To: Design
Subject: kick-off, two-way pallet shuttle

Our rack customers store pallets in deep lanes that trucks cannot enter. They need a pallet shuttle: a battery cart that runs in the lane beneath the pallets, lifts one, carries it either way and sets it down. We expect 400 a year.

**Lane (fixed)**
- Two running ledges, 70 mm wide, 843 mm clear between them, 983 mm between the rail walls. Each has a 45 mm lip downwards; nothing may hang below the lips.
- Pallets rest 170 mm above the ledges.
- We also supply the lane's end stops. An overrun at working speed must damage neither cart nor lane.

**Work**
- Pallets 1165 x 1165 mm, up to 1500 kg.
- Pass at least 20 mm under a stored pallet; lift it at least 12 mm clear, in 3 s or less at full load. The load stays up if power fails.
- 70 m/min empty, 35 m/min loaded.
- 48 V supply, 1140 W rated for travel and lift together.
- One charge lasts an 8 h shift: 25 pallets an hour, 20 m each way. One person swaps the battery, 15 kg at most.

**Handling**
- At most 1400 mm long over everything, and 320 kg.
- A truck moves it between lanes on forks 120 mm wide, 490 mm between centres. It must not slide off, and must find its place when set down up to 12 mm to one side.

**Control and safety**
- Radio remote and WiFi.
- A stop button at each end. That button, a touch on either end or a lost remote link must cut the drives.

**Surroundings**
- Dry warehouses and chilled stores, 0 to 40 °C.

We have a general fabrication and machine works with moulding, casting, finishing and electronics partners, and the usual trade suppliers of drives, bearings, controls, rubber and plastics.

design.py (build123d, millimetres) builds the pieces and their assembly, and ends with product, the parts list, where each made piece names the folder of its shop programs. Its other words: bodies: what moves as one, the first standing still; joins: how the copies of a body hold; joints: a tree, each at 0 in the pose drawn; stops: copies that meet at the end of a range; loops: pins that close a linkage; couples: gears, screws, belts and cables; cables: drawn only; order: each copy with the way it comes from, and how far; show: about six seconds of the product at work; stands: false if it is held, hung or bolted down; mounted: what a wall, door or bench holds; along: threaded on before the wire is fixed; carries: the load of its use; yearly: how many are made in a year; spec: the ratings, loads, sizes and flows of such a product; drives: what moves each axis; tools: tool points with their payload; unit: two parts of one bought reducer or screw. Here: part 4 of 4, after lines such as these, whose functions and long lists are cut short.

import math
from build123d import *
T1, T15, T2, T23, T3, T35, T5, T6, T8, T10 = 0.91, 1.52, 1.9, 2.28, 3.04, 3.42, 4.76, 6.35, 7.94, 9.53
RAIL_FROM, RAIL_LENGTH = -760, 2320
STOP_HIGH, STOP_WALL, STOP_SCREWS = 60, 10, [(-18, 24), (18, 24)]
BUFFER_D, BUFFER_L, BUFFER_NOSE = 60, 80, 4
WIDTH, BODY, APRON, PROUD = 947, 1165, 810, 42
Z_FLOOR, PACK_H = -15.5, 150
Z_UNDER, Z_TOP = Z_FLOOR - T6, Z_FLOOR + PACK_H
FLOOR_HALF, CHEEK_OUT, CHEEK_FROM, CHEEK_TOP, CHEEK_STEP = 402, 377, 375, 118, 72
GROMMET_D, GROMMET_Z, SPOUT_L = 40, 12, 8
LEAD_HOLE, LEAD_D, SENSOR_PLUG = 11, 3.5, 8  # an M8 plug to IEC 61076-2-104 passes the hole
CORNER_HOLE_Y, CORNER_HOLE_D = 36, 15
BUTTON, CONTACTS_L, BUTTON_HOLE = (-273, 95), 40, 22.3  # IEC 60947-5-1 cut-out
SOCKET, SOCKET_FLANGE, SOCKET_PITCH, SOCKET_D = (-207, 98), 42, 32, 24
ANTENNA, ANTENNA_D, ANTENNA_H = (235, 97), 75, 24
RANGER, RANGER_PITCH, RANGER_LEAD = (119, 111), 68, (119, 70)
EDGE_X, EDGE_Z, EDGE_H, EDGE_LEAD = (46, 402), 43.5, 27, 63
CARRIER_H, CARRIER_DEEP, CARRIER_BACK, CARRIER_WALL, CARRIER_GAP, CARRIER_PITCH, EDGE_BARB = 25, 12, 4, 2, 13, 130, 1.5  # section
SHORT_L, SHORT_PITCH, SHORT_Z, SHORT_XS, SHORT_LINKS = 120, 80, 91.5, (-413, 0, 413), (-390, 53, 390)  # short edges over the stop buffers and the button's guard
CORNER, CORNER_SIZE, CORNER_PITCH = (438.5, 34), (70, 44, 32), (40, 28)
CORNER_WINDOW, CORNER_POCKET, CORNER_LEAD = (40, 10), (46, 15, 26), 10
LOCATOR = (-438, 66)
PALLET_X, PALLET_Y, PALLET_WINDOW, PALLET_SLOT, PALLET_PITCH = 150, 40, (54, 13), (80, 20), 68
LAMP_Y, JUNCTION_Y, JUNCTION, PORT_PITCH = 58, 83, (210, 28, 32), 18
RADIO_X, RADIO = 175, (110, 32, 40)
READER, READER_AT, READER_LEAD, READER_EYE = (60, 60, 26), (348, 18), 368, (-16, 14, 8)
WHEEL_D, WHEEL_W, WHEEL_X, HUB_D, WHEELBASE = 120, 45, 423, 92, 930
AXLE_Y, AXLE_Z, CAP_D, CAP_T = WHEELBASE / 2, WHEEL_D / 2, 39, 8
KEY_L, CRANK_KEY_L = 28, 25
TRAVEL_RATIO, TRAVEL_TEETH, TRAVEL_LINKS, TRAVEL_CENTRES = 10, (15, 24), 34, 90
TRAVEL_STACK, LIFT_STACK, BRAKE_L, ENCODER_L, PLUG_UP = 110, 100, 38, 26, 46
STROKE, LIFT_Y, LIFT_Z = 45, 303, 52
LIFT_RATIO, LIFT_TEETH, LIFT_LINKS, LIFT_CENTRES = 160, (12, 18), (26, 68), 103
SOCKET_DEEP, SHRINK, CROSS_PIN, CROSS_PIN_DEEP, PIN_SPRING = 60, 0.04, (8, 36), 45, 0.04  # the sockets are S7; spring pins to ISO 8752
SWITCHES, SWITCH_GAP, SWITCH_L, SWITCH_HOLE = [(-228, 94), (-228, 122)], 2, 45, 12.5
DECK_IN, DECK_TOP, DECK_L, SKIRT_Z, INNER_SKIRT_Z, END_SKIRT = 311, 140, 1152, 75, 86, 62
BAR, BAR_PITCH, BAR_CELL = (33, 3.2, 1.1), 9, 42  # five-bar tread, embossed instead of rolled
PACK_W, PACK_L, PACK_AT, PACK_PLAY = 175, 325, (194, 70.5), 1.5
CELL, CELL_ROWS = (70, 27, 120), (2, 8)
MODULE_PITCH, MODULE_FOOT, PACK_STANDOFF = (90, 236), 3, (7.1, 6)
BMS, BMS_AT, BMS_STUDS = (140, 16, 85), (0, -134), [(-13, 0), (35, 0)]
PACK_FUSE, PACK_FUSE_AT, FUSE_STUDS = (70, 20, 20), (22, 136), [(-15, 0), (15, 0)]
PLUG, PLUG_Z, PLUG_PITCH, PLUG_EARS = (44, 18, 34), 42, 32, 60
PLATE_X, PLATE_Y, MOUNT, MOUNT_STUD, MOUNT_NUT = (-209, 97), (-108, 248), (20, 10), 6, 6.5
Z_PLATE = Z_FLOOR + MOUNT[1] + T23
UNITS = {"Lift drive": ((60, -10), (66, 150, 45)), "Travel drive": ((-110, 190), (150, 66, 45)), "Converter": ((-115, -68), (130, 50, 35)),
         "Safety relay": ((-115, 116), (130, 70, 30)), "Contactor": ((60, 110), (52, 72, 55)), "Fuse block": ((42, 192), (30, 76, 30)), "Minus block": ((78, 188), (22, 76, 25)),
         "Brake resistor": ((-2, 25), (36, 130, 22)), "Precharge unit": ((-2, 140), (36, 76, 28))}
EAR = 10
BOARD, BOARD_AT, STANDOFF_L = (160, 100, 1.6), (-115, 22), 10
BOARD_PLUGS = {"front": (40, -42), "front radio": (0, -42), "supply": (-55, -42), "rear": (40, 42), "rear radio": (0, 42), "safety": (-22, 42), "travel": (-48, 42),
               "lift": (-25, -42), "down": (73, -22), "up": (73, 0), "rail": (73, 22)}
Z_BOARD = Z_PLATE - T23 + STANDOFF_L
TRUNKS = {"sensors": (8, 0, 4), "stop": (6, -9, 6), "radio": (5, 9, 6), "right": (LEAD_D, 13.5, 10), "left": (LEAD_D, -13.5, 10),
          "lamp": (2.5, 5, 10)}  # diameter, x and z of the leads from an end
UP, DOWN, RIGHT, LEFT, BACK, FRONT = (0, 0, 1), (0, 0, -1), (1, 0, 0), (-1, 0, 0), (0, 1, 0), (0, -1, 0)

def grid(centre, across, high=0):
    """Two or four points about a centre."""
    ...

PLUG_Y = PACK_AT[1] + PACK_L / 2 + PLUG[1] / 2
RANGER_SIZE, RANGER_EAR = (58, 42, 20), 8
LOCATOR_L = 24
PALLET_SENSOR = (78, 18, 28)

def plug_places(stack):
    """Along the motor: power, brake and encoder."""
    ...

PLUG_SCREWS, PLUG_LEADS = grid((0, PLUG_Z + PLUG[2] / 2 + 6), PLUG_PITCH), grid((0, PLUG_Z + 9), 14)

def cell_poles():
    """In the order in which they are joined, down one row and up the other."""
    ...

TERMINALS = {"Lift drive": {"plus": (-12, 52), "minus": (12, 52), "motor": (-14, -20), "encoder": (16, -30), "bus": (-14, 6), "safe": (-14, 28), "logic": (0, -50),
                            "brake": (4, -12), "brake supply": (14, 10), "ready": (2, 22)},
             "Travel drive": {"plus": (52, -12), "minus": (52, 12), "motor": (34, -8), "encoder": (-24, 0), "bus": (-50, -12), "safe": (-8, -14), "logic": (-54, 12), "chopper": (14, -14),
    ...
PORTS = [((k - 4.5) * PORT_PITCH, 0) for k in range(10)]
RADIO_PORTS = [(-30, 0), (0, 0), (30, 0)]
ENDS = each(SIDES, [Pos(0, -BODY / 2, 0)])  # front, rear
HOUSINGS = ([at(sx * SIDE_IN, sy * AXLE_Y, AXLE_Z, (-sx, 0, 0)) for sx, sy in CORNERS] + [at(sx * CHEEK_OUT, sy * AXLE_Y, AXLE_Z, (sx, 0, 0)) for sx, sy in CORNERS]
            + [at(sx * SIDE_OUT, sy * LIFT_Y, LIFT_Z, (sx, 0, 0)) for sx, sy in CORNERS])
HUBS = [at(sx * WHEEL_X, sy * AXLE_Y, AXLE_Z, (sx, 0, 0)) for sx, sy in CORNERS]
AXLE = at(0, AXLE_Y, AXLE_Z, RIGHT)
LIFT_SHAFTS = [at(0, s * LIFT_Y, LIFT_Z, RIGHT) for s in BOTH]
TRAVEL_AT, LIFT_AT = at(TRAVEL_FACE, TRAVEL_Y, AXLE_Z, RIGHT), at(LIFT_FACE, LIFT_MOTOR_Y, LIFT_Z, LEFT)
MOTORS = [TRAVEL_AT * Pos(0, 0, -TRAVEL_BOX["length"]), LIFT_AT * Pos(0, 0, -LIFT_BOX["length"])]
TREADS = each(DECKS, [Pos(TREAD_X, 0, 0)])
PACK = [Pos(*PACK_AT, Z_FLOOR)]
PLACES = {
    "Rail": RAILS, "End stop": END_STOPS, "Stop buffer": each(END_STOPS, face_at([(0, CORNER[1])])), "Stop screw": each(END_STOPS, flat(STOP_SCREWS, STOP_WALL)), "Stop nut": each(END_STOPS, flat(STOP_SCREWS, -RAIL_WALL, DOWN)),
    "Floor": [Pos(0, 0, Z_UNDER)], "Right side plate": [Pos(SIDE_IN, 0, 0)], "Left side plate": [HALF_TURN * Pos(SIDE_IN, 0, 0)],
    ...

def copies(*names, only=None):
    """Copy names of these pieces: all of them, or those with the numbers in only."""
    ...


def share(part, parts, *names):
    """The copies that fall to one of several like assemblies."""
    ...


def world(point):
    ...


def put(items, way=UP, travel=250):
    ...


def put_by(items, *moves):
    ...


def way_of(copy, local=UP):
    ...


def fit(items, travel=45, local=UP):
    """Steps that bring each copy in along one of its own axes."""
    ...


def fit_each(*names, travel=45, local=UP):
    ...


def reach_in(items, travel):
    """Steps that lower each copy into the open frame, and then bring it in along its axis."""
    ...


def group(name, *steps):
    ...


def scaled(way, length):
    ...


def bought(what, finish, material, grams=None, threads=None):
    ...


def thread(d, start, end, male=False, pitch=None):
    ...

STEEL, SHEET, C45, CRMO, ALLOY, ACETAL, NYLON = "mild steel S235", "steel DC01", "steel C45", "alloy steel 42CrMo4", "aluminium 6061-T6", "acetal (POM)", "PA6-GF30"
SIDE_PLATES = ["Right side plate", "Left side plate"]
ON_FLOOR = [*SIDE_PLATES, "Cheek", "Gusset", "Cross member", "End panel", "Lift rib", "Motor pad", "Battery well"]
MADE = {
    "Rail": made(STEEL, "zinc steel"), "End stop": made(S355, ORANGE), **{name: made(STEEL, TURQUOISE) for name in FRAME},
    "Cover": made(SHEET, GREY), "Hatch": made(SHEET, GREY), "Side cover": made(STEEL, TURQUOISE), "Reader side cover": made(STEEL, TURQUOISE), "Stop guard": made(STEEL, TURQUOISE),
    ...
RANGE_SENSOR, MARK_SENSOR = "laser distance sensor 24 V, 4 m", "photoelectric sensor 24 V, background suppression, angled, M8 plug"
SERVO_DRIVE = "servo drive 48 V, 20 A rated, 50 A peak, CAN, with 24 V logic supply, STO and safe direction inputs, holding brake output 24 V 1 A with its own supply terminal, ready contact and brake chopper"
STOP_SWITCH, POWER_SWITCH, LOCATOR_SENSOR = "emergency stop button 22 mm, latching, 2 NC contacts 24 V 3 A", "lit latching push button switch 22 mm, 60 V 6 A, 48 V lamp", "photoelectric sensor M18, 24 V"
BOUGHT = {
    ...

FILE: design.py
    "Position sensor": bought(LOCATOR_SENSOR, "black plastic", NYLON, 12, [thread(18, (0, 0, 0), (0, 0, -LOCATOR_L), True, 1)]), "Position lens": bought(LOCATOR_SENSOR, "#c01820 plastic", "acrylic"),
    "Pallet sensor": bought("photoelectric sensor 24 V, background suppression", "#181a1c plastic", NYLON, 55, [thread(3, (x, y, 0), (x, y, -9)) for x, y in grid((0, 0), PALLET_PITCH)]),
    "Rail reader": bought(MARK_SENSOR, "black plastic", NYLON, 130), "Reader lens": bought(MARK_SENSOR, "#401010 plastic", "acrylic"),
    "Lift switch": bought("inductive proximity sensor M12, 24 V", "brass", "brass C360", 25, [thread(12, (0, 0, 0), (0, 0, -SWITCH_L), True, 1)]),
    "Lamp": bought("flashing LED indicator M12, 24 V 0.5 W", "#f0f0e0 plastic", "PC", 6, [thread(12, (0, 0, 0), (0, 0, -14), True, 1)]),
    "Junction box": bought("sensor distribution box, 10 keyed M8 ports, 24 V", "#e6c01e plastic", NYLON, 220),
    "WiFi client": bought("industrial WiFi client 24 V 4 W", "#3c5a78 paint", ALLOY, 180), "Radio receiver": bought("radio receiver 433 MHz, 24 V 1 W", "#70757a plastic", "ABS", 130),
    "Cross grommet": bought("open grommet for a 40 hole in 5 plate", "black rubber", "rubber EPDM"), "Corner grommet": bought("open grommet for a 15 hole in 8 plate", "black rubber", "rubber EPDM"),
    "Edge trim": bought("edge grommet strip for 5 plate", "black rubber", "rubber EPDM"),
    "Lead bush": bought(f"slit rubber cable sleeve for an {LEAD_HOLE} hole, {SPOUT_L} long", "black rubber", "rubber EPDM"), "Cable clamp": bought("split cable clamp, 6 ways", "black plastic", NYLON),
    "Cell module": bought("LiFePO4 battery cells 16S, 48 V 20 Ah, with thermistor", "#3070c0 plastic", ALLOY, 7400),
    "Pack fuse": bought("bolt-in fuse 60 A, 58 V, in its covered holder", "black plastic", NYLON, 45),
    "Battery board": bought("battery management and protection unit 16S 60 A", "black paint", ALLOY, 250),
    "Battery plug": bought("blind-mating battery plug, 2 poles 60 V 75 A", "#c8281e plastic", "PC", 45), "Battery socket": bought("floating blind-mating battery socket, 2 poles 60 V 75 A", "#c8281e plastic", "PC", 60),
    "Handle dish": bought("recessed folding handle 100 x 54", "steel", "stainless steel 304"), "Handle grip": bought("recessed folding handle 100 x 54", "black plastic", NYLON),
    "Rubber mount": bought("rubber mount 20 x 10, M5 stud and nut", "black rubber", "rubber NR", 12, [thread(5, (0, 0, 0), (0, 0, -MOUNT_STUD), True), thread(5, (0, 0, MOUNT[1]), (0, 0, MOUNT[1] - MOUNT_NUT))]),
    "Travel drive": bought(SERVO_DRIVE, "#30343a paint", ALLOY, 620), "Lift drive": bought(SERVO_DRIVE, "#30343a paint", ALLOY, 620),
    "Converter": bought("DC-DC converter 48 V to 24 V 150 W, fused", "aluminium", ALLOY, 380),
    "Safety relay": bought("configurable two-channel safety relay 24 V: 20 inputs for stop buttons, 8k2 edges, drives ready, watchdog, reset and feedback; 12 safe outputs 2 A, 4 signal outputs", "#e6c01e plastic", NYLON, 340),
    "Brake resistor": bought("braking resistor 3.3 ohm 100 W, 3 kJ a pulse, with thermal cut-out", "aluminium", ALLOY, 180),
    "Precharge unit": bought("precharge unit 48 V: 22 ohm 25 W resistor and its relay, coil 24 V", "black plastic", NYLON, 110),
    "Contactor": bought("DC contactor 48 V 100 A with mirror contact, coil 24 V with diode", "black plastic", NYLON, 380), "Fuse block": bought("fuse holder with fuses 50 A and 5 A, 58 V", "black plastic", NYLON, 90),
    "Minus block": bought("terminal block, 4 studs, 100 A", "#2850a0 plastic", NYLON, 90)}


def inner_rings(*numbers):
    return [c for k in numbers for c in share(k - 1, len(HOUSINGS), "Bearing inner ring", "Bearing screw")]


WHEEL_PARTS = ("Wheel shim", "Wheel hub", "Tyre band", "Tyre", "Wheel key", "Wheel cap", "Wheel screw")
CRANK_PARTS = ("Lift shaft", "Lift journal", "Journal pin", "Lift sprocket", "Locking bush", "Crank", "Crank key", "Crank screw", "Roller race", "Circlip")
DECK_PARTS = ("Yoke", "Guide post", "Deck beam", "Yoke screw", "Post screw", "Deck", "Deck screw", "Tread plate", "Tread screw")
PACK_PARTS = ("Battery case", "Cell module", "Pack fuse", "Pack standoff", "Module screw", "Battery board", "Clinch nut", "Battery plug", "Plug screw", "Hatch", "Hatch screw", "Handle dish", "Handle grip", "Handle rivet")
MOVING = {
    "lane": copies("Rail", "End stop", "Stop buffer", "Stop screw", "Stop nut"),
    "drive axle": copies("Drive axle", "Axle key", "Axle sprocket", "Axle collar", "Collar screw") + ["Sprocket screw-1"] + share(1, 2, *WHEEL_PARTS) + inner_rings(3, 4, 7, 8),
    "right idler": share(0, 2, "Idler stub") + share(0, 4, *WHEEL_PARTS) + inner_rings(1, 5), "left idler": share(1, 2, "Idler stub") + share(1, 4, *WHEEL_PARTS) + inner_rings(2, 6),
    "travel pinion": ["Travel carrier-1", "Travel pinion-1", "Sprocket screw-2"], "travel rotor": ["Travel rotor-1", "Travel sun-1"],
    "front cranks": share(0, 2, *CRANK_PARTS) + inner_rings(9, 10), "rear cranks": share(1, 2, *CRANK_PARTS) + inner_rings(11, 12),
    "lift pinion": ["Lift carrier-1", "Lift pinion-1", "Sprocket screw-3"], "lift rotor": ["Lift rotor-1", "Lift sun-1"],
    "right deck": share(0, 2, *DECK_PARTS), "left deck": share(1, 2, *DECK_PARTS), "battery": copies(*PACK_PARTS),
    **{f"{name.lower()} {k}": [f"{name}-{k}"] for name in ("Crank roller", "Entry roller", "Guide roller") for k in range(1, 5)}}
CHASSIS = [c for c in copies(*PLACES) if not any(c in body for body in MOVING.values())]

# MAG fillet welds, stitched
WELDS = ([("Floor-1", c) for c in copies(*ON_FLOOR)] + [(s, c) for s in copies(*SIDE_PLATES) for c in copies("Cross member", "End panel")]
         + [pair for k in range(4) for pair in ((f"Gusset-{k + 1}", copies(*SIDE_PLATES)[k % 2]), (f"Gusset-{k + 1}", f"Cheek-{k + 1}"), (f"Cheek-{k + 1}", f"End panel-{k // 2 + 1}"))]
         + [(f"{name}-{k + 1}", c) for name in ("Wing tie", "Wing rib") for k in range(4) for c in (f"Cheek-{k + 1}", f"End panel-{k // 2 + 1}")]
         + [(f"Wing rib-{k + 1}", copies(*SIDE_PLATES)[k % 2]) for k in range(4)]
         + [("Lift rib-1", "Cross member-1"), ("Lift rib-1", "Cross member-2"), ("Battery well-1", "Right side plate-1")])
PRESSED = ([(c, f"Guide block-{k // 2 + 1}") for k, c in enumerate(copies("Guide bush"))]
           + list(zip(copies("Wheel hub"), copies("Idler stub") + 2 * copies("Drive axle"))) + [(c, f"Lift shaft-{k // 2 + 1}") for name in ("Lift journal", "Journal pin") for k, c in enumerate(copies(name))]
           + [(c, "Battery case-1") for c in copies("Clinch nut", "Pack standoff")] + [(c, "Electrical plate-1") for c in copies("Standoff", "Plate nut")]
           + list(zip(copies("Lead bush"), ["End panel-1"] * 2 + ["End panel-2"] * 2 + ["Right side plate-1"] + copies("End panel"))))
PRESSED += [(f"{axis} sun-1", f"{axis} rotor-1") for axis in ("Travel", "Lift")]
GLUED = [(c, "Floor-1") for c in copies("Fork strip")] + [("Front fascia-1", "End panel-1"), ("Rear fascia-1", "End panel-2")]
PAIRED = (("Tyre band", "Wheel hub", "press"), ("Journal pin", "Lift journal", "press"), ("Safety edge", "Bumper carrier", "snap"), ("Short edge", "Short carrier", "snap"), ("Circlip", "Crank", "snap"), ("Locking bush", "Lift shaft", "clamp"), ("Locking bush", "Lift sprocket", "clamp"))


def joint(name, kind, on, moves, place, axis, **more):
    return {"name": name, "type": kind, "on": on, "moves": moves, "at": world(place.position), "axis": list(axis), **more}


ROLLED = math.pi * WHEEL_D / 360
# A real lane is up to tens of metres long; the cart runs from stop to stop of this short one
LANE_END = STOP_HIGH + BUFFER_L + CORNER_SIZE[2] + BODY / 2
LANE_RANGE = [RAIL_FROM + LANE_END, RAIL_FROM + RAIL_LENGTH - LANE_END]
JOINTS = [
    joint("lane", "slide", "lane", "chassis", Pos(), BACK, range=LANE_RANGE, lifts_off=True),
    joint("travel", "hinge", "chassis", "drive axle", AXLE, LEFT),
    joint("right idler", "hinge", "chassis", "right idler", HUBS[0], LEFT), joint("left idler", "hinge", "chassis", "left idler", HUBS[1], LEFT),
    joint("travel pinion", "hinge", "chassis", "travel pinion", TRAVEL_AT, LEFT), joint("travel rotor", "hinge", "chassis", "travel rotor", MOTORS[0], LEFT),
    joint("lift", "hinge", "chassis", "front cranks", LIFT_SHAFTS[0], RIGHT, range=[0, 180]), joint("rear cranks", "hinge", "chassis", "rear cranks", LIFT_SHAFTS[1], RIGHT),
    joint("lift pinion", "hinge", "chassis", "lift pinion", LIFT_AT, RIGHT), joint("lift rotor", "hinge", "chassis", "lift rotor", MOTORS[1], RIGHT),
    joint("right deck", "slide", "chassis", "right deck", PLACES["Guide bush"][0], UP, range=[0, STROKE]), joint("left deck", "slide", "chassis", "left deck", PLACES["Guide bush"][4], UP, range=[0, STROKE]),
    joint("battery", "slide", "chassis", "battery", PACK[0], UP, range=[0, PACK_H + 10], loose=True),
    *[joint(f"crank roller {k + 1}", "hinge", ("front cranks", "rear cranks")[k // 2], f"crank roller {k + 1}", place, RIGHT) for k, place in enumerate(PLACES["Crank roller"])],
    *[joint(f"{name.lower()} {k}", "hinge", "chassis", f"{name.lower()} {k}", place, UP) for name in ("Entry roller", "Guide roller") for k, place in enumerate(PLACES[name], 1)]]


def bolt_in(k):
    """The steps of a flange unit and its screws."""
    unit = copies("Bearing housing", "Bearing outer ring", "Bearing inner ring", only=[k])
    return [put_by(unit, scaled(way_of(unit[0]), 80), (0, 0, 200)), *fit(share(k - 1, len(HOUSINGS), "Housing screw"), 70)]


def grubs(*numbers):
    return fit([c for c in inner_rings(*numbers) if "screw" in c], 10)


def gearmotor_steps(axis, k, back):
    return [put(copies(f"{axis} gearbox", f"{axis} carrier", f"{axis} sun")), put(copies(*[f"{axis} {part}" for part in ("motor", "stator", "rotor", "brake", "encoder")]), back, 50),
            *fit(share(k, 2, "Motor screw"), 25)]


ORDER = [
    # Frame
    put(["Floor-1"]), put(copies(*SIDE_PLATES, "Motor pad")), put(["Lift rib-1"]), put(copies("Cross member")), put(["Battery well-1"]), put(copies("Gusset")), put(copies("Cheek")),
    *fit_each("Wing rib", "End panel", travel=100, local=FRONT), put(copies("Wing tie")[::2], RIGHT, 80), put(copies("Wing tie")[1::2], LEFT, 80),
    *fit_each("Corner grommet", "Cross grommet", travel=15), *fit_each("Edge trim", travel=15, local=FRONT),
    # Fittings that go in from inside and outside the ends
    *[put_by([c], (0, 0, -10), scaled(way_of(c, BACK), 45), (0, 0, 100)) for c in copies("Pallet sensor")], *fit_each("Pallet screw"),
    *fit_each("Front fascia", "Rear fascia", local=FRONT), put_by(["Power contacts-1"], (15, 0, 0), (0, 70, 0), (0, 0, 200)),
    *fit(copies("Lead bush")[5:]), *fit_each("Stop collar", "Button bezel", "Stop button", "Power button"), *reach_in(copies("Stop contacts"), 70),
    *fit_each("Ethernet socket", "Socket screw", "Position sensor"), *fit_each("Position lens"),
    *fit_each("Bumper carrier", "Short carrier", local=FRONT), *fit_each("Carrier screw"), *fit_each("Safety edge", "Short edge", local=FRONT), *reach_in(copies("Lead bush")[:5], 70),
    *[put(copies("Distance sensor", "Distance lens", only=[k]), way_of(f"Distance sensor-{k}", FRONT), 45) for k in (1, 2)],
    *fit_each("Stop guard", "Buffer strip", local=FRONT), *fit_each("Guard screw", "Strip sleeve", "Strip screw", "Distance screw", "Antenna"), *reach_in(copies("Antenna nut"), 70),
    *[step for k in range(1, 5) for step in (group(f"entry roller {k}", put([f"Roller holder-{k}"]), put(copies("Entry roller", "Entry sleeve", only=[k]), RIGHT, 40), put([f"Entry pin-{k}"], UP, 40)),
                                             group(f"corner block {k}", put([f"Corner block-{k}"]), *fit([f"Corner sensor-{k}"], local=BACK)),
                                             put([f"@entry roller {k}"], way_of(f"Roller holder-{k}", BACK), 60), put([f"@corner block {k}"], way_of(f"Corner block-{k}", FRONT), 60))],
    *fit_each("Corner sleeve", "Corner washer", "Corner screw", "Holder screw"),
    # Running gear; the shafts slide into the flange units, whose screws are drawn tight after that
    *[step for k in range(1, 9) for step in bolt_in(k)], *fit_each("Idler stub", travel=230, local=DOWN), put(["Axle sprocket-1"]), put(copies("Axle collar")), put(["Drive axle-1"], RIGHT, 950),
    {**put(["Axle key-1"], UP, 100), "aside": dict.fromkeys(("Axle sprocket-1", "Axle collar-2"), [KEY_L + 2, 0, 0])}, put(["Sprocket screw-1"]), put(copies("Collar screw")), *grubs(*range(1, 9)),
    *fit_each("Wheel shim", travel=70), *fit_each("Wheel key", travel=20, local=RIGHT),
    *[step for k in range(1, 5) for step in (group(f"wheel {k}", put([f"Wheel hub-{k}"]), put(copies("Tyre band", "Tyre", only=[k]), way_of(f"Tyre-{k}"), 50)), put([f"@wheel {k}"], way_of(f"Wheel hub-{k}"), 60))],
    *fit_each("Wheel cap", "Wheel screw"), put(copies("Junction box", "WiFi client", "Radio receiver", "Battery socket")), *fit_each("Box screw"),
    group("travel gearmotor", *gearmotor_steps("Travel", 0, LEFT), put(["Motor bracket-1"], RIGHT, 60), *fit_each("Travel gearbox screw")), put_by(["@travel gearmotor"], (0, 0, 2), (-60, 0, 0), (0, 0, 200)),
    *fit_each("Bracket washer", "Bracket screw", travel=20), put(["Travel pinion-1"], RIGHT, 40), put(["Sprocket screw-2"]), {"put": ["Travel chain-1"], "in_place": "wound"},
    # Lift shafts and cranks
    *[step for k, aside in ((1, (-6, 0, 0)), (2, (0, 50, 0))) for step in (
        group(f"lift wheel {k}", put([f"Lift sprocket-{k}"]), put([f"Locking bush-{k}"], RIGHT, 40)), put_by([f"@lift wheel {k}"], aside, (0, 0, 200)),
        group(f"lift shaft {k}", put([f"Lift shaft-{k}"]), *fit(share(k - 1, 2, "Lift journal"), SOCKET_DEEP + 10), *fit(share(k - 1, 2, "Journal pin"))), put([f"@lift shaft {k}"], RIGHT, 800))],
    *[step for k in range(9, 13) for step in bolt_in(k)], *grubs(*range(9, 13)), *fit_each("Crank key", travel=100, local=RIGHT), *fit_each("Crank", "Crank screw", travel=120),
    *[put(copies("Crank roller", "Roller race", only=[k]), way_of(f"Crank-{k}"), 60) for k in range(1, 5)], *fit_each("Circlip", travel=20),
    # Lift gearmotor
    put(["Lift pinion-1", "Nut plate-1"]), group("lift gearmotor", *gearmotor_steps("Lift", 1, RIGHT)), put_by(["@lift gearmotor"], (70, 0, 0), (0, -10, 0), (0, 0, 200)),
    *fit_each("Lift gearbox screw", travel=380), put(["Sprocket screw-3"]),
    # The gearbox's slots tension the short chain and the slide the long one; then, with all four cranks down, the locking bushes are drawn tight
    group("tensioner", put(["Slide post-1"]), put(["Chain slide-1"], RIGHT, 30), *fit(["Slide washer-2"]), *fit_each("Slide screw")), put(["@tensioner"]), *fit(["Slide washer-1"]), *fit_each("Tensioner screw"),
    {"put": copies("Short lift chain", "Long lift chain"), "in_place": "wound"},
    # Decks; the guide blocks come down on their posts, which line them up
    *fit_each("Lift switch", travel=50), *fit_each("Switch nut", travel=30), *fit_each("Yoke", travel=80, local=RIGHT),
    *[group(f"guide {k}", put([f"Guide block-{k}"]), put([f"Guide bush-{2 * k - 1}"], DOWN, 30), put([f"Guide bush-{2 * k}"], UP, 30)) for k in range(1, 5)],
    *[step for k in (0, 1) for step in (group(f"beam {k + 1}", put(share(k, 2, "Deck beam")), put(share(k, 2, "Guide post"), DOWN, 40), put(share(k, 2, "Post screw"), UP, 40),
                                              *[put([f"@guide {2 * k + n}"], DOWN, 140) for n in (1, 2)]), put([f"@beam {k + 1}"]))],
    *fit_each("Guide screw", travel=80), *fit_each("Yoke screw", "Side standoff"),
    group("reader", put(["Reader side cover-1"]), put(copies("Rail reader", "Reader lens"), RIGHT, 80), *fit_each("Reader screw")),
    put(["@reader"], RIGHT, 80), put(["Side cover-1"], LEFT, 80), *fit_each("Side screw"), put(copies("Deck")), *fit_each("Deck screw", "Tread plate", "Tread screw"),
    # Electrics
    group("electrical plate", put(["Electrical plate-1"]), put(copies("Standoff", "Plate nut"), DOWN, 20), put(copies(*UNITS, "Cable clamp")), *fit_each("Unit screw", "Control board", "Board screw")),
    put(copies("Rubber mount")), put(["@electrical plate"]), *fit_each("Mount screw"),
    # Covers and underside
    *fit_each("Cover", "Cover screw", "Lamp"),
    *[group(f"shoe {k}", put([f"Guide shoe-{k}"]), put(copies("Guide roller", "Guide sleeve", only=[k])), put([f"Guide pin-{k}"])) for k in range(1, 5)], *[put([f"@shoe {k}"], DOWN, 50) for k in range(1, 5)],
    put(copies("Belly plate", "Fork strip", "Fork magnet", "Fork plate"), DOWN, 40), *fit_each("Belly sleeve", "Belly screw", "Magnet screw", "Fork screw", "Shoe screw"),
    # Battery
    group("battery", put(["Battery case-1"]), put(copies("Pack standoff"), DOWN, 20),
          *[put_by([c], scaled(way_of(c), 8), (0, -math.copysign(40, PLACES["Clinch nut"][k].position.Y - PACK_AT[1]), 0), (0, 0, 150)) for k, c in enumerate(copies("Clinch nut"))],
          put_by(["Battery board-1"], (0, 0, 2), (0, 30, 0), (0, 0, 150)), put(["Battery plug-1"], BACK, 30), *fit_each("Plug screw"), put_by(["Pack fuse-1"], (0, 0, 2), (0, -30, 0), (0, 0, 150)),
          put(["Cell module-1"]), *fit_each("Module screw"), put(["Hatch-1"]), *[put(copies("Handle dish", "Handle grip", only=[k])) for k in (1, 2)], *fit_each("Handle rivet", "Hatch screw")), put(["@battery"]),
    put(copies("Rail"), DOWN, 80), put(copies("End stop")), *fit_each("Stop screw", "Stop nut", "Stop buffer")]


def lead(d, colour, *corners, body="chassis"):
    """A cable through these corners, each rounded to a little over three diameters."""
    points = [Vector(c) for c in corners]
    ways = [(b - a).normalized() for a, b in zip(points, points[1:])]
    through = [(points[0], ways[0])]
    for corner, before, after in zip(points[1:], ways, ways[1:]):
        back = 3.3 * d * math.tan(math.radians(before.get_angle(after)) / 2)
        through += [(corner - before * back, before), (corner + after * back, after)]
    return {"d": d, "finish": f"{colour} rubber", "through": [[body, world(p), [round(v, 4) for v in way]] for p, way in through + [(points[-1], ways[-1])]]}


def over(point, z):
    return (point[0], point[1], z)


def down_to(point, z):
    return over(point, z), point


def arch(d, colour, start, end, z):
    return lead(d, colour, start, over(start, z), *down_to(end, z))


def terminal(unit, name):
    (x, y), size = UNITS[unit]
    return (x + TERMINALS[unit][name][0], y + TERMINALS[unit][name][1], Z_PLATE + size[2])


def board(name):
    return (BOARD_AT[0] + BOARD_PLUGS[name][0], BOARD_AT[1] + BOARD_PLUGS[name][1], Z_BOARD + BOARD[2])


def seen_from(frame, *points):
    return [tuple((frame * Pos(*p)).position) for p in points]


def trunk(name, end, colour, start, y, high, to):
    """One of the leads from an end: along its lane under the shafts, through the clamp, and up over the electrical plate to its terminal."""
    d, x, z = TRUNKS[name]
    x *= 1 if end == ENDS[0] else -1
    return lead(d, colour, *start, *rise(x, y, z, high, to))


def rise(x, y, z, high, end):
    return (x, y, z), (x, y, high), *down_to(end, high)


def end_leads(end, name, ys, highs):
    port = lambda k, z: down_to((PORTS[k][0], JUNCTION_Y, Z_FLOOR + JUNCTION[2]), z)
    corner_x, low, lane, upper = CORNER[0] - CORNER_LEAD, Z_TOP - T5 - PALLET_SENSOR[2], CORNER_HOLE_Y, CORNER[1] + 4
    local = [
        *[(LEAD_D, "grey", (side * corner_x, SPOUT_L, CORNER[1]), (side * corner_x, lane, CORNER[1]), (PORTS[k][0], lane, CORNER[1]), *port(k, CORNER[1])) for side, k in ((-1, 0), (1, 9))],
        *[(LEAD_D, "yellow", (side * EDGE_LEAD, -CARRIER_BACK, EDGE_Z), *port(k, EDGE_Z)) for side, k in ((-1, 1), (1, 8))],
        *[(LEAD_D, "yellow", (x, -18, SHORT_Z - EDGE_H / 2), (x, -18, EDGE_Z + EDGE_H / 2)) for x in SHORT_LINKS],
        *[(LEAD_D, "grey", (side * PALLET_X, PALLET_Y, low), (side * PALLET_X, PALLET_Y, 64), *port(k, 64)) for side, k in ((-1, 3), (1, 6))],
        (LEAD_D, "grey", (LOCATOR[0], LOCATOR_L, LOCATOR[1]), (LOCATOR[0], lane, LOCATOR[1]), (LOCATOR[0], lane, upper), (PORTS[2][0], lane, upper), *port(2, upper)),
        (3, "grey", (0, LAMP_Y, Z_UNDER + 14), (0, LAMP_Y, 45), *port(4, 45)),
        (4, "yellow", (PORTS[5][0], T5 + CONTACTS_L, 32), *port(5, 32)),
        (3, "black", (RANGER[0], -13, RANGER[1] - RANGER_SIZE[1] / 2), (RANGER[0], -13, RANGER_LEAD[1]), (RANGER[0], 25, RANGER_LEAD[1]), *port(7, RANGER_LEAD[1])),
        (3, "black", (ANTENNA[0], 18 - T1, ANTENNA[1]), (ANTENNA[0], 62, ANTENNA[1]), *down_to((RADIO_X + RADIO_PORTS[2][0], JUNCTION_Y, Z_FLOOR + RADIO[2]), ANTENNA[1]))]
    inner, (_, radio_x, radio_z) = JUNCTION_Y + JUNCTION[1] / 2, TRUNKS["radio"]
    starts = {key: [(TRUNKS[key][1], inner, TRUNKS[key][2])] for key in ("sensors", "stop")}
    starts["radio"] = [(RADIO_X, JUNCTION_Y + RADIO[1] / 2, radio_z), (RADIO_X, 130, radio_z), (radio_x, 130, radio_z)]
    targets = board(name), terminal("Safety relay", name), board(name + " radio")
    return [*[lead(d, colour, *seen_from(end, *points)) for d, colour, *points in local],
            *[trunk(key, end, colour, seen_from(end, *starts[key]), y, high, to) for key, colour, y, high, to in zip(starts, ("grey", "yellow", "green"), ys, highs, targets)]]


def motor_leads(k, axis, stack, highs, shifts, first, *dip, free):
    """Power, brake and encoder go to the motor's drive."""
    plugs = [seen_from(MOTORS[k], (PLUG_UP, 12, z))[0] for z in plug_places(stack)]
    ends = [terminal(f"{axis} drive", name) for name in ("motor", "brake", "encoder")]
    return [lead(d, colour, plug, (plug[0], *first), *[(plug[0] + shift, y, z) for y, z in dip], (plug[0] + shift, free, high), *down_to(end, high))
            for plug, end, high, shift, (d, colour) in zip(plugs, ends, highs, shifts, ((9, "orange"), (5, "grey"), (6, "green")))]


def button_lead(name, colour, s, y, high, to):
    z, (_, x, low) = BUTTON[1] + 6 * s, TRUNKS[name]
    return trunk(name, ENDS[0], colour, seen_from(ENDS[0], (BUTTON[0], T5 + CONTACTS_L, z), (BUTTON[0], 58, z), (-230, 58, z - 15), (x, 155 - 6 * s, 60), (x, 155 - 6 * s, low)), y, high, to)


def link(d, colour, z, first, second):
    """An arch between two terminals, each named by its unit."""
    return arch(d, colour, *[board(name) if unit == "Control board" else terminal(unit, name) for unit, name in (first, second)], z)


def pack_leads():
    (x0, y0), (x1, y1) = cell_poles()[0], cell_poles()[-1]
    top, board_y, (_, plug_z) = T15 + CELL[2] + 3, BMS_AT[1], PLUG_LEADS[0]
    minus, sense = [(x, board_y, PACK_STANDOFF[1] + BMS[2]) for x, _ in BMS_STUDS]
    fuse_out, fuse_in = [(PACK_FUSE_AT[0] + x, PACK_FUSE_AT[1] + y, PACK_STANDOFF[1] + PACK_FUSE[2]) for x, y in FUSE_STUDS]
    runs = [(6, "black", (x0, y0 - 3, top + 3), *down_to(minus, top + 3)),
            (6, "red", (x1, y1 + 3, top + 3), (x1, y1 + 30, top + 10), *down_to(fuse_in, top + 10)),
            (6, "red", fuse_out, over(fuse_out, plug_z), (7, PACK_L / 2 - 3, plug_z)),
            (6, "black", (EAR - BMS[0] / 2, board_y, plug_z), (-80, board_y, plug_z), (-80, 135, plug_z), (-7, 135, plug_z), (-7, PACK_L / 2 - 3, plug_z)),
            (3, "white", (sense[0], -CELL_ROWS[1] * CELL[1] / 2, 115), *down_to(sense, 115))]
    return [lead(d, colour, *seen_from(PACK[0], *points), body="battery") for d, colour, *points in runs]


SOCKET_SIDE = (PACK_AT[0] - PLUG[0] / 2, PLUG_Y + 3)
# Supply rails
#   48 V, 50 A peak: cells > 60 A pack fuse > plug > socket > 50 A fuse > contactor > both servo drives, back by the minus block and the management unit; 6 mm2
#   48 V, 3 A: 5 A fuse > power button > converter; the button's lamp hangs on its switched side and returns by the black lead to the converter's minus
#   24 V, 6 A: converter > control board, safety relay and both drives' logic, so that the encoders keep their count through a stop;
#              the board feeds sensors, lamps, WiFi client and radio receiver, and makes its own 5 V and 3.3 V
# Travel and lift motors (15 A rated, 40 and 23 A peak) and their encoders: each by its own lead from its servo drive; the drives hang on the board's CAN bus
# Braking: the drives share one link behind the contactor, and the travel drive's chopper puts what the pack doesn't take into the resistor (58 V, 1 kW)
# Pallet, corner, distance and position sensors and the lamp of each end: junction box > grey trunk > board. Lift switches and rail reader: straight to the board
# Safety edges of each end: two strings, each on its own port of the junction box and closed by one 8k2 plug, in its corner's short edge.
#   The middle short edge is looped into one string by a four-core link, out and back, and its own end plug is left out
# Spring brakes, 24 V 0.6 A each: safe output of the relay > the drive's brake supply > the drive's brake output > coil. Either of the two sets the brake.
#   A drive opens its brake only once its motor holds torque, and sets it at every halt and on any trip (current, heat, encoder, CAN)
# The safety relay trips on: a stop button or safety edge (junction box > yellow trunk); a drive's ready contact opening; the board's watchdog pulses ending,
#   which they do on a stop from the remote, a lost radio link, a silent drive or a hung controller. It takes STO from both drives, cuts both brake supplies and drops the contactor
# Its safe outputs, 11 of 12: travel STO A and B, forward and back (the travel drive's yellow lead); lift STO A and B, and up (the lift drive's); two brake supplies; contactor; precharge
# Restart: only on a reset from the remote, by way of the board, and with the contactor's mirror contact closed; the precharge unit fills the link through 22 ohm, then the contactor closes
# An edge that stays pressed: the board's back-off line only asks. The relay gives back STO, brake supplies and contactor, but keeps up and the way toward that edge off,
#   so that the cart can only lower its load and creep away; with both ends' edges pressed it can only lower
LINKS = [
    (6, "red", 72, ("Fuse block", "out"), ("Contactor", "in")), (3, "black", 76, ("Minus block", "converter"), ("Converter", "minus")),
    (6, "red", 82, ("Contactor", "travel"), ("Travel drive", "plus")), (6, "black", 62, ("Minus block", "travel"), ("Travel drive", "minus")),
    (6, "red", 72, ("Contactor", "lift"), ("Lift drive", "plus")), (6, "black", 74, ("Minus block", "lift"), ("Lift drive", "minus")),
    (3, "red", 40, ("Fuse block", "precharge"), ("Precharge unit", "in")), (3, "red", 62, ("Precharge unit", "out"), ("Contactor", "precharge")),
    (5, "white", 84, ("Travel drive", "chopper"), ("Brake resistor", "leads")),
    (5, "grey", 70, ("Converter", "board"), ("Control board", "supply")), (5, "grey", 50, ("Converter", "relay"), ("Safety relay", "supply")),
    (4, "grey", 66, ("Converter", "travel"), ("Travel drive", "logic")), (4, "grey", 106, ("Converter", "lift"), ("Lift drive", "logic")),
    (4, "yellow", 70, ("Safety relay", "coil"), ("Contactor", "coil")), (4, "yellow", 70, ("Safety relay", "mirror"), ("Contactor", "mirror")),
    (4, "yellow", 78, ("Safety relay", "precharge"), ("Precharge unit", "coil")), (5, "yellow", 44, ("Safety relay", "board"), ("Control board", "safety")),
    (5, "yellow", 60, ("Safety relay", "travel"), ("Travel drive", "safe")), (5, "yellow", 70, ("Safety relay", "lift"), ("Lift drive", "safe")),
    (4, "yellow", 60, ("Safety relay", "travel brake"), ("Travel drive", "brake supply")), (4, "yellow", 84, ("Safety relay", "lift brake"), ("Lift drive", "brake supply")),
    (3, "white", 56, ("Safety relay", "travel ready"), ("Travel drive", "ready")), (3, "white", 84, ("Safety relay", "lift ready"), ("Lift drive", "ready")),
    (5, "purple", 60, ("Control board", "travel"), ("Travel drive", "bus")), (5, "purple", 60, ("Control board", "lift"), ("Lift drive", "bus"))]
CABLES = [
    *pack_leads(), *end_leads(ENDS[0], "front", (-64, -72, -56), (62, 96, 53)), *end_leads(ENDS[1], "rear", (200, 192, 214), (62, 74, 104)),
    *motor_leads(0, "Travel", TRAVEL_STACK, (94, 94, 94), (0, 0, 0), (335, AXLE_Z + PLUG_UP), (295, 94), free=245),
    *motor_leads(1, "Lift", LIFT_STACK, (98, 104, 98), (0, -20, -34), *[(y, LIFT_Z + PLUG_UP) for y in (-175, -135, -100)], free=-72),
    lead(6, "red", (*SOCKET_SIDE, 20), *rise(94, SOCKET_SIDE[1], 20, 70, terminal("Fuse block", "in"))), lead(6, "black", (*SOCKET_SIDE, 8), *rise(50, SOCKET_SIDE[1], 8, 56, terminal("Minus block", "in"))),
    button_lead("right", "red", 1, -80, 112, terminal("Fuse block", "button")), button_lead("left", "red", -1, -80, 46, terminal("Converter", "plus")),
    button_lead("lamp", "black", 0, -84, 54, terminal("Converter", "second minus")), *[link(*row) for row in LINKS],
    lead(6, "green", *seen_from(ENDS[0], (SOCKET[0], 24 - T1, SOCKET[1]), (SOCKET[0], 125, SOCKET[1]), (RADIO_X, 125, SOCKET[1]), *down_to((RADIO_X, JUNCTION_Y, Z_FLOOR + RADIO[2]), SOCKET[1]))),
    *[lead(LEAD_D, "grey", (DECK_IN - SWITCH_GAP - SWITCH_L, y, z), (240, y, z), (200, -150, high), (x, -150, high), (x, -106, high), *down_to(board(name), high))
      for (y, z), x, high, name in zip(SWITCHES, (92, 100), (83, 87), ("down", "up"))],
    trunk("left", ENDS[1], "grey", [(FLOOR_HALF + T3 - SPOUT_L, READER_LEAD, READER_AT[1]), (240, READER_LEAD, READER_AT[1]), (240, 295, TRUNKS["right"][2]), (TRUNKS["right"][1], 295, TRUNKS["right"][2])], 220, 92, board("rail")),
    # The tether of the Ethernet socket's cap
    lead(1.5, "grey", *seen_from(ENDS[0], *[(SOCKET[0] + x, -T1 - y, SOCKET[1] + z) for x, y, z in ((3, 18, 0), (24, 20, -2), (30, 12, -18), (16, 9, -24), (16, 3, -20))]))]

product = {
    "name": "Two-way pallet shuttle", "yearly": 400,
    "pieces": {**{name: {"folder": name.lower().replace(" ", "_"), **piece} for name, piece in MADE.items()}, **BOUGHT},
    "bodies": {"lane": MOVING["lane"], "chassis": CHASSIS, **MOVING},
    "joins": [*[[a, b, "weld"] for a, b in WELDS], *[[a, b, "press"] for a, b in PRESSED], *[[a, b, "glue"] for a, b in GLUED],
              *[[a, b, how] for first, second, how in PAIRED for a, b in zip(copies(first), copies(second))]],
    "joints": JOINTS,
    "stops": [{"joint": "lane", "at": LANE_RANGE[0], "between": ["Corner block-2", "Stop buffer-2"]}, {"joint": "lane", "at": LANE_RANGE[1], "between": ["Corner block-3", "Stop buffer-1"]}],
    "loops": [{"between": [("right deck", "left deck")[k % 2], f"crank roller {k + 1}"], "type": "slot", "at": world(place.position), "axis": list(RIGHT), "along": list(BACK)}
              for k, place in enumerate(PLACES["Crank roller"])],
    "couples": [
        {"follows": "lane", "drive": "travel", "between": ["Rail-1", "Tyre-3"], "friction": True, "ratio": ROLLED},
        *[{"follows": f"{side} idler", "drive": "lane", "between": [f"Tyre-{k}", f"Rail-{k}"], "friction": True, "ratio": 1 / ROLLED} for k, side in ((1, "right"), (2, "left"))],
        {"follows": "travel pinion", "drive": "travel", "between": ["Travel pinion-1", "Axle sprocket-1"], "belt": "Travel chain-1", "ratio": TRAVEL_TEETH[1] / TRAVEL_TEETH[0]},
        {"follows": "travel rotor", "drive": "travel pinion", "ratio": TRAVEL_RATIO, "between": ["Travel sun-1", "Travel carrier-1"], "unit": True},
        {"follows": "lift pinion", "drive": "lift", "between": ["Lift pinion-1", "Lift sprocket-1"], "belt": "Short lift chain-1", "ratio": LIFT_TEETH[1] / LIFT_TEETH[0]},
        {"follows": "rear cranks", "drive": "lift pinion", "between": ["Lift sprocket-2", "Lift pinion-1"], "belt": "Long lift chain-1", "ratio": LIFT_TEETH[0] / LIFT_TEETH[1]},
        {"follows": "lift rotor", "drive": "lift pinion", "ratio": LIFT_RATIO, "between": ["Lift sun-1", "Lift carrier-1"], "unit": True}],
    # Travel: 1.91 N m x 16 x 0.92, 186 rpm = 70 m/min empty, and half that with 1500 kg, when rolling asks 16 N m and speeding up at 0.4 m/s2 42 more
    # Lift: 1.72 N m x 240 x 0.87 up to 75 deg/s, and the same 540 W from there to 120 deg/s (4800 rpm); 1500 kg ask 341 N m at most and friction 10 more, and nothing at the top
    #       That is 240 N m at the gearbox, and 3.2 kN in each chain (ISO 606 gives 12A 5.5 kN in fatigue); the drive's current limit sets the peak
    "drives": [{"joint": "travel", "by": ["Travel motor-1", "Travel rotor-1"], "rated": 28, "peak": 75, "speed": 1116, "brake": True},
               {"joint": "lift", "by": ["Lift motor-1", "Lift rotor-1"], "rated": 359, "peak": 540, "speed": 120, "brake": True}],
    "tools": [{"on": f"Tread plate-{k + 1}", "at": world((place * Pos(0, 0, T23 + BAR[2])).position), "payload_kg": 750} for k, place in enumerate(TREADS)],
    "carries": [{"on": copies("Tread plate"), "newtons": 14715}],
    # The rack holds the rails; the cart stands on them on its four wheels
    "cables": CABLES, "order": ORDER, "mounted": copies("Rail"), "stands": False,
    "show": [{"move": {"lift": 180}, "seconds": 1.5}, {"move": {"travel": 720}, "seconds": 1.6}, {"move": {"lift": 0}, "seconds": 1.5}, {"move": {"travel": 0}, "seconds": 1.2}],
    "spec": {"grams": 280000, "volts": 48, "watts": 1140}}
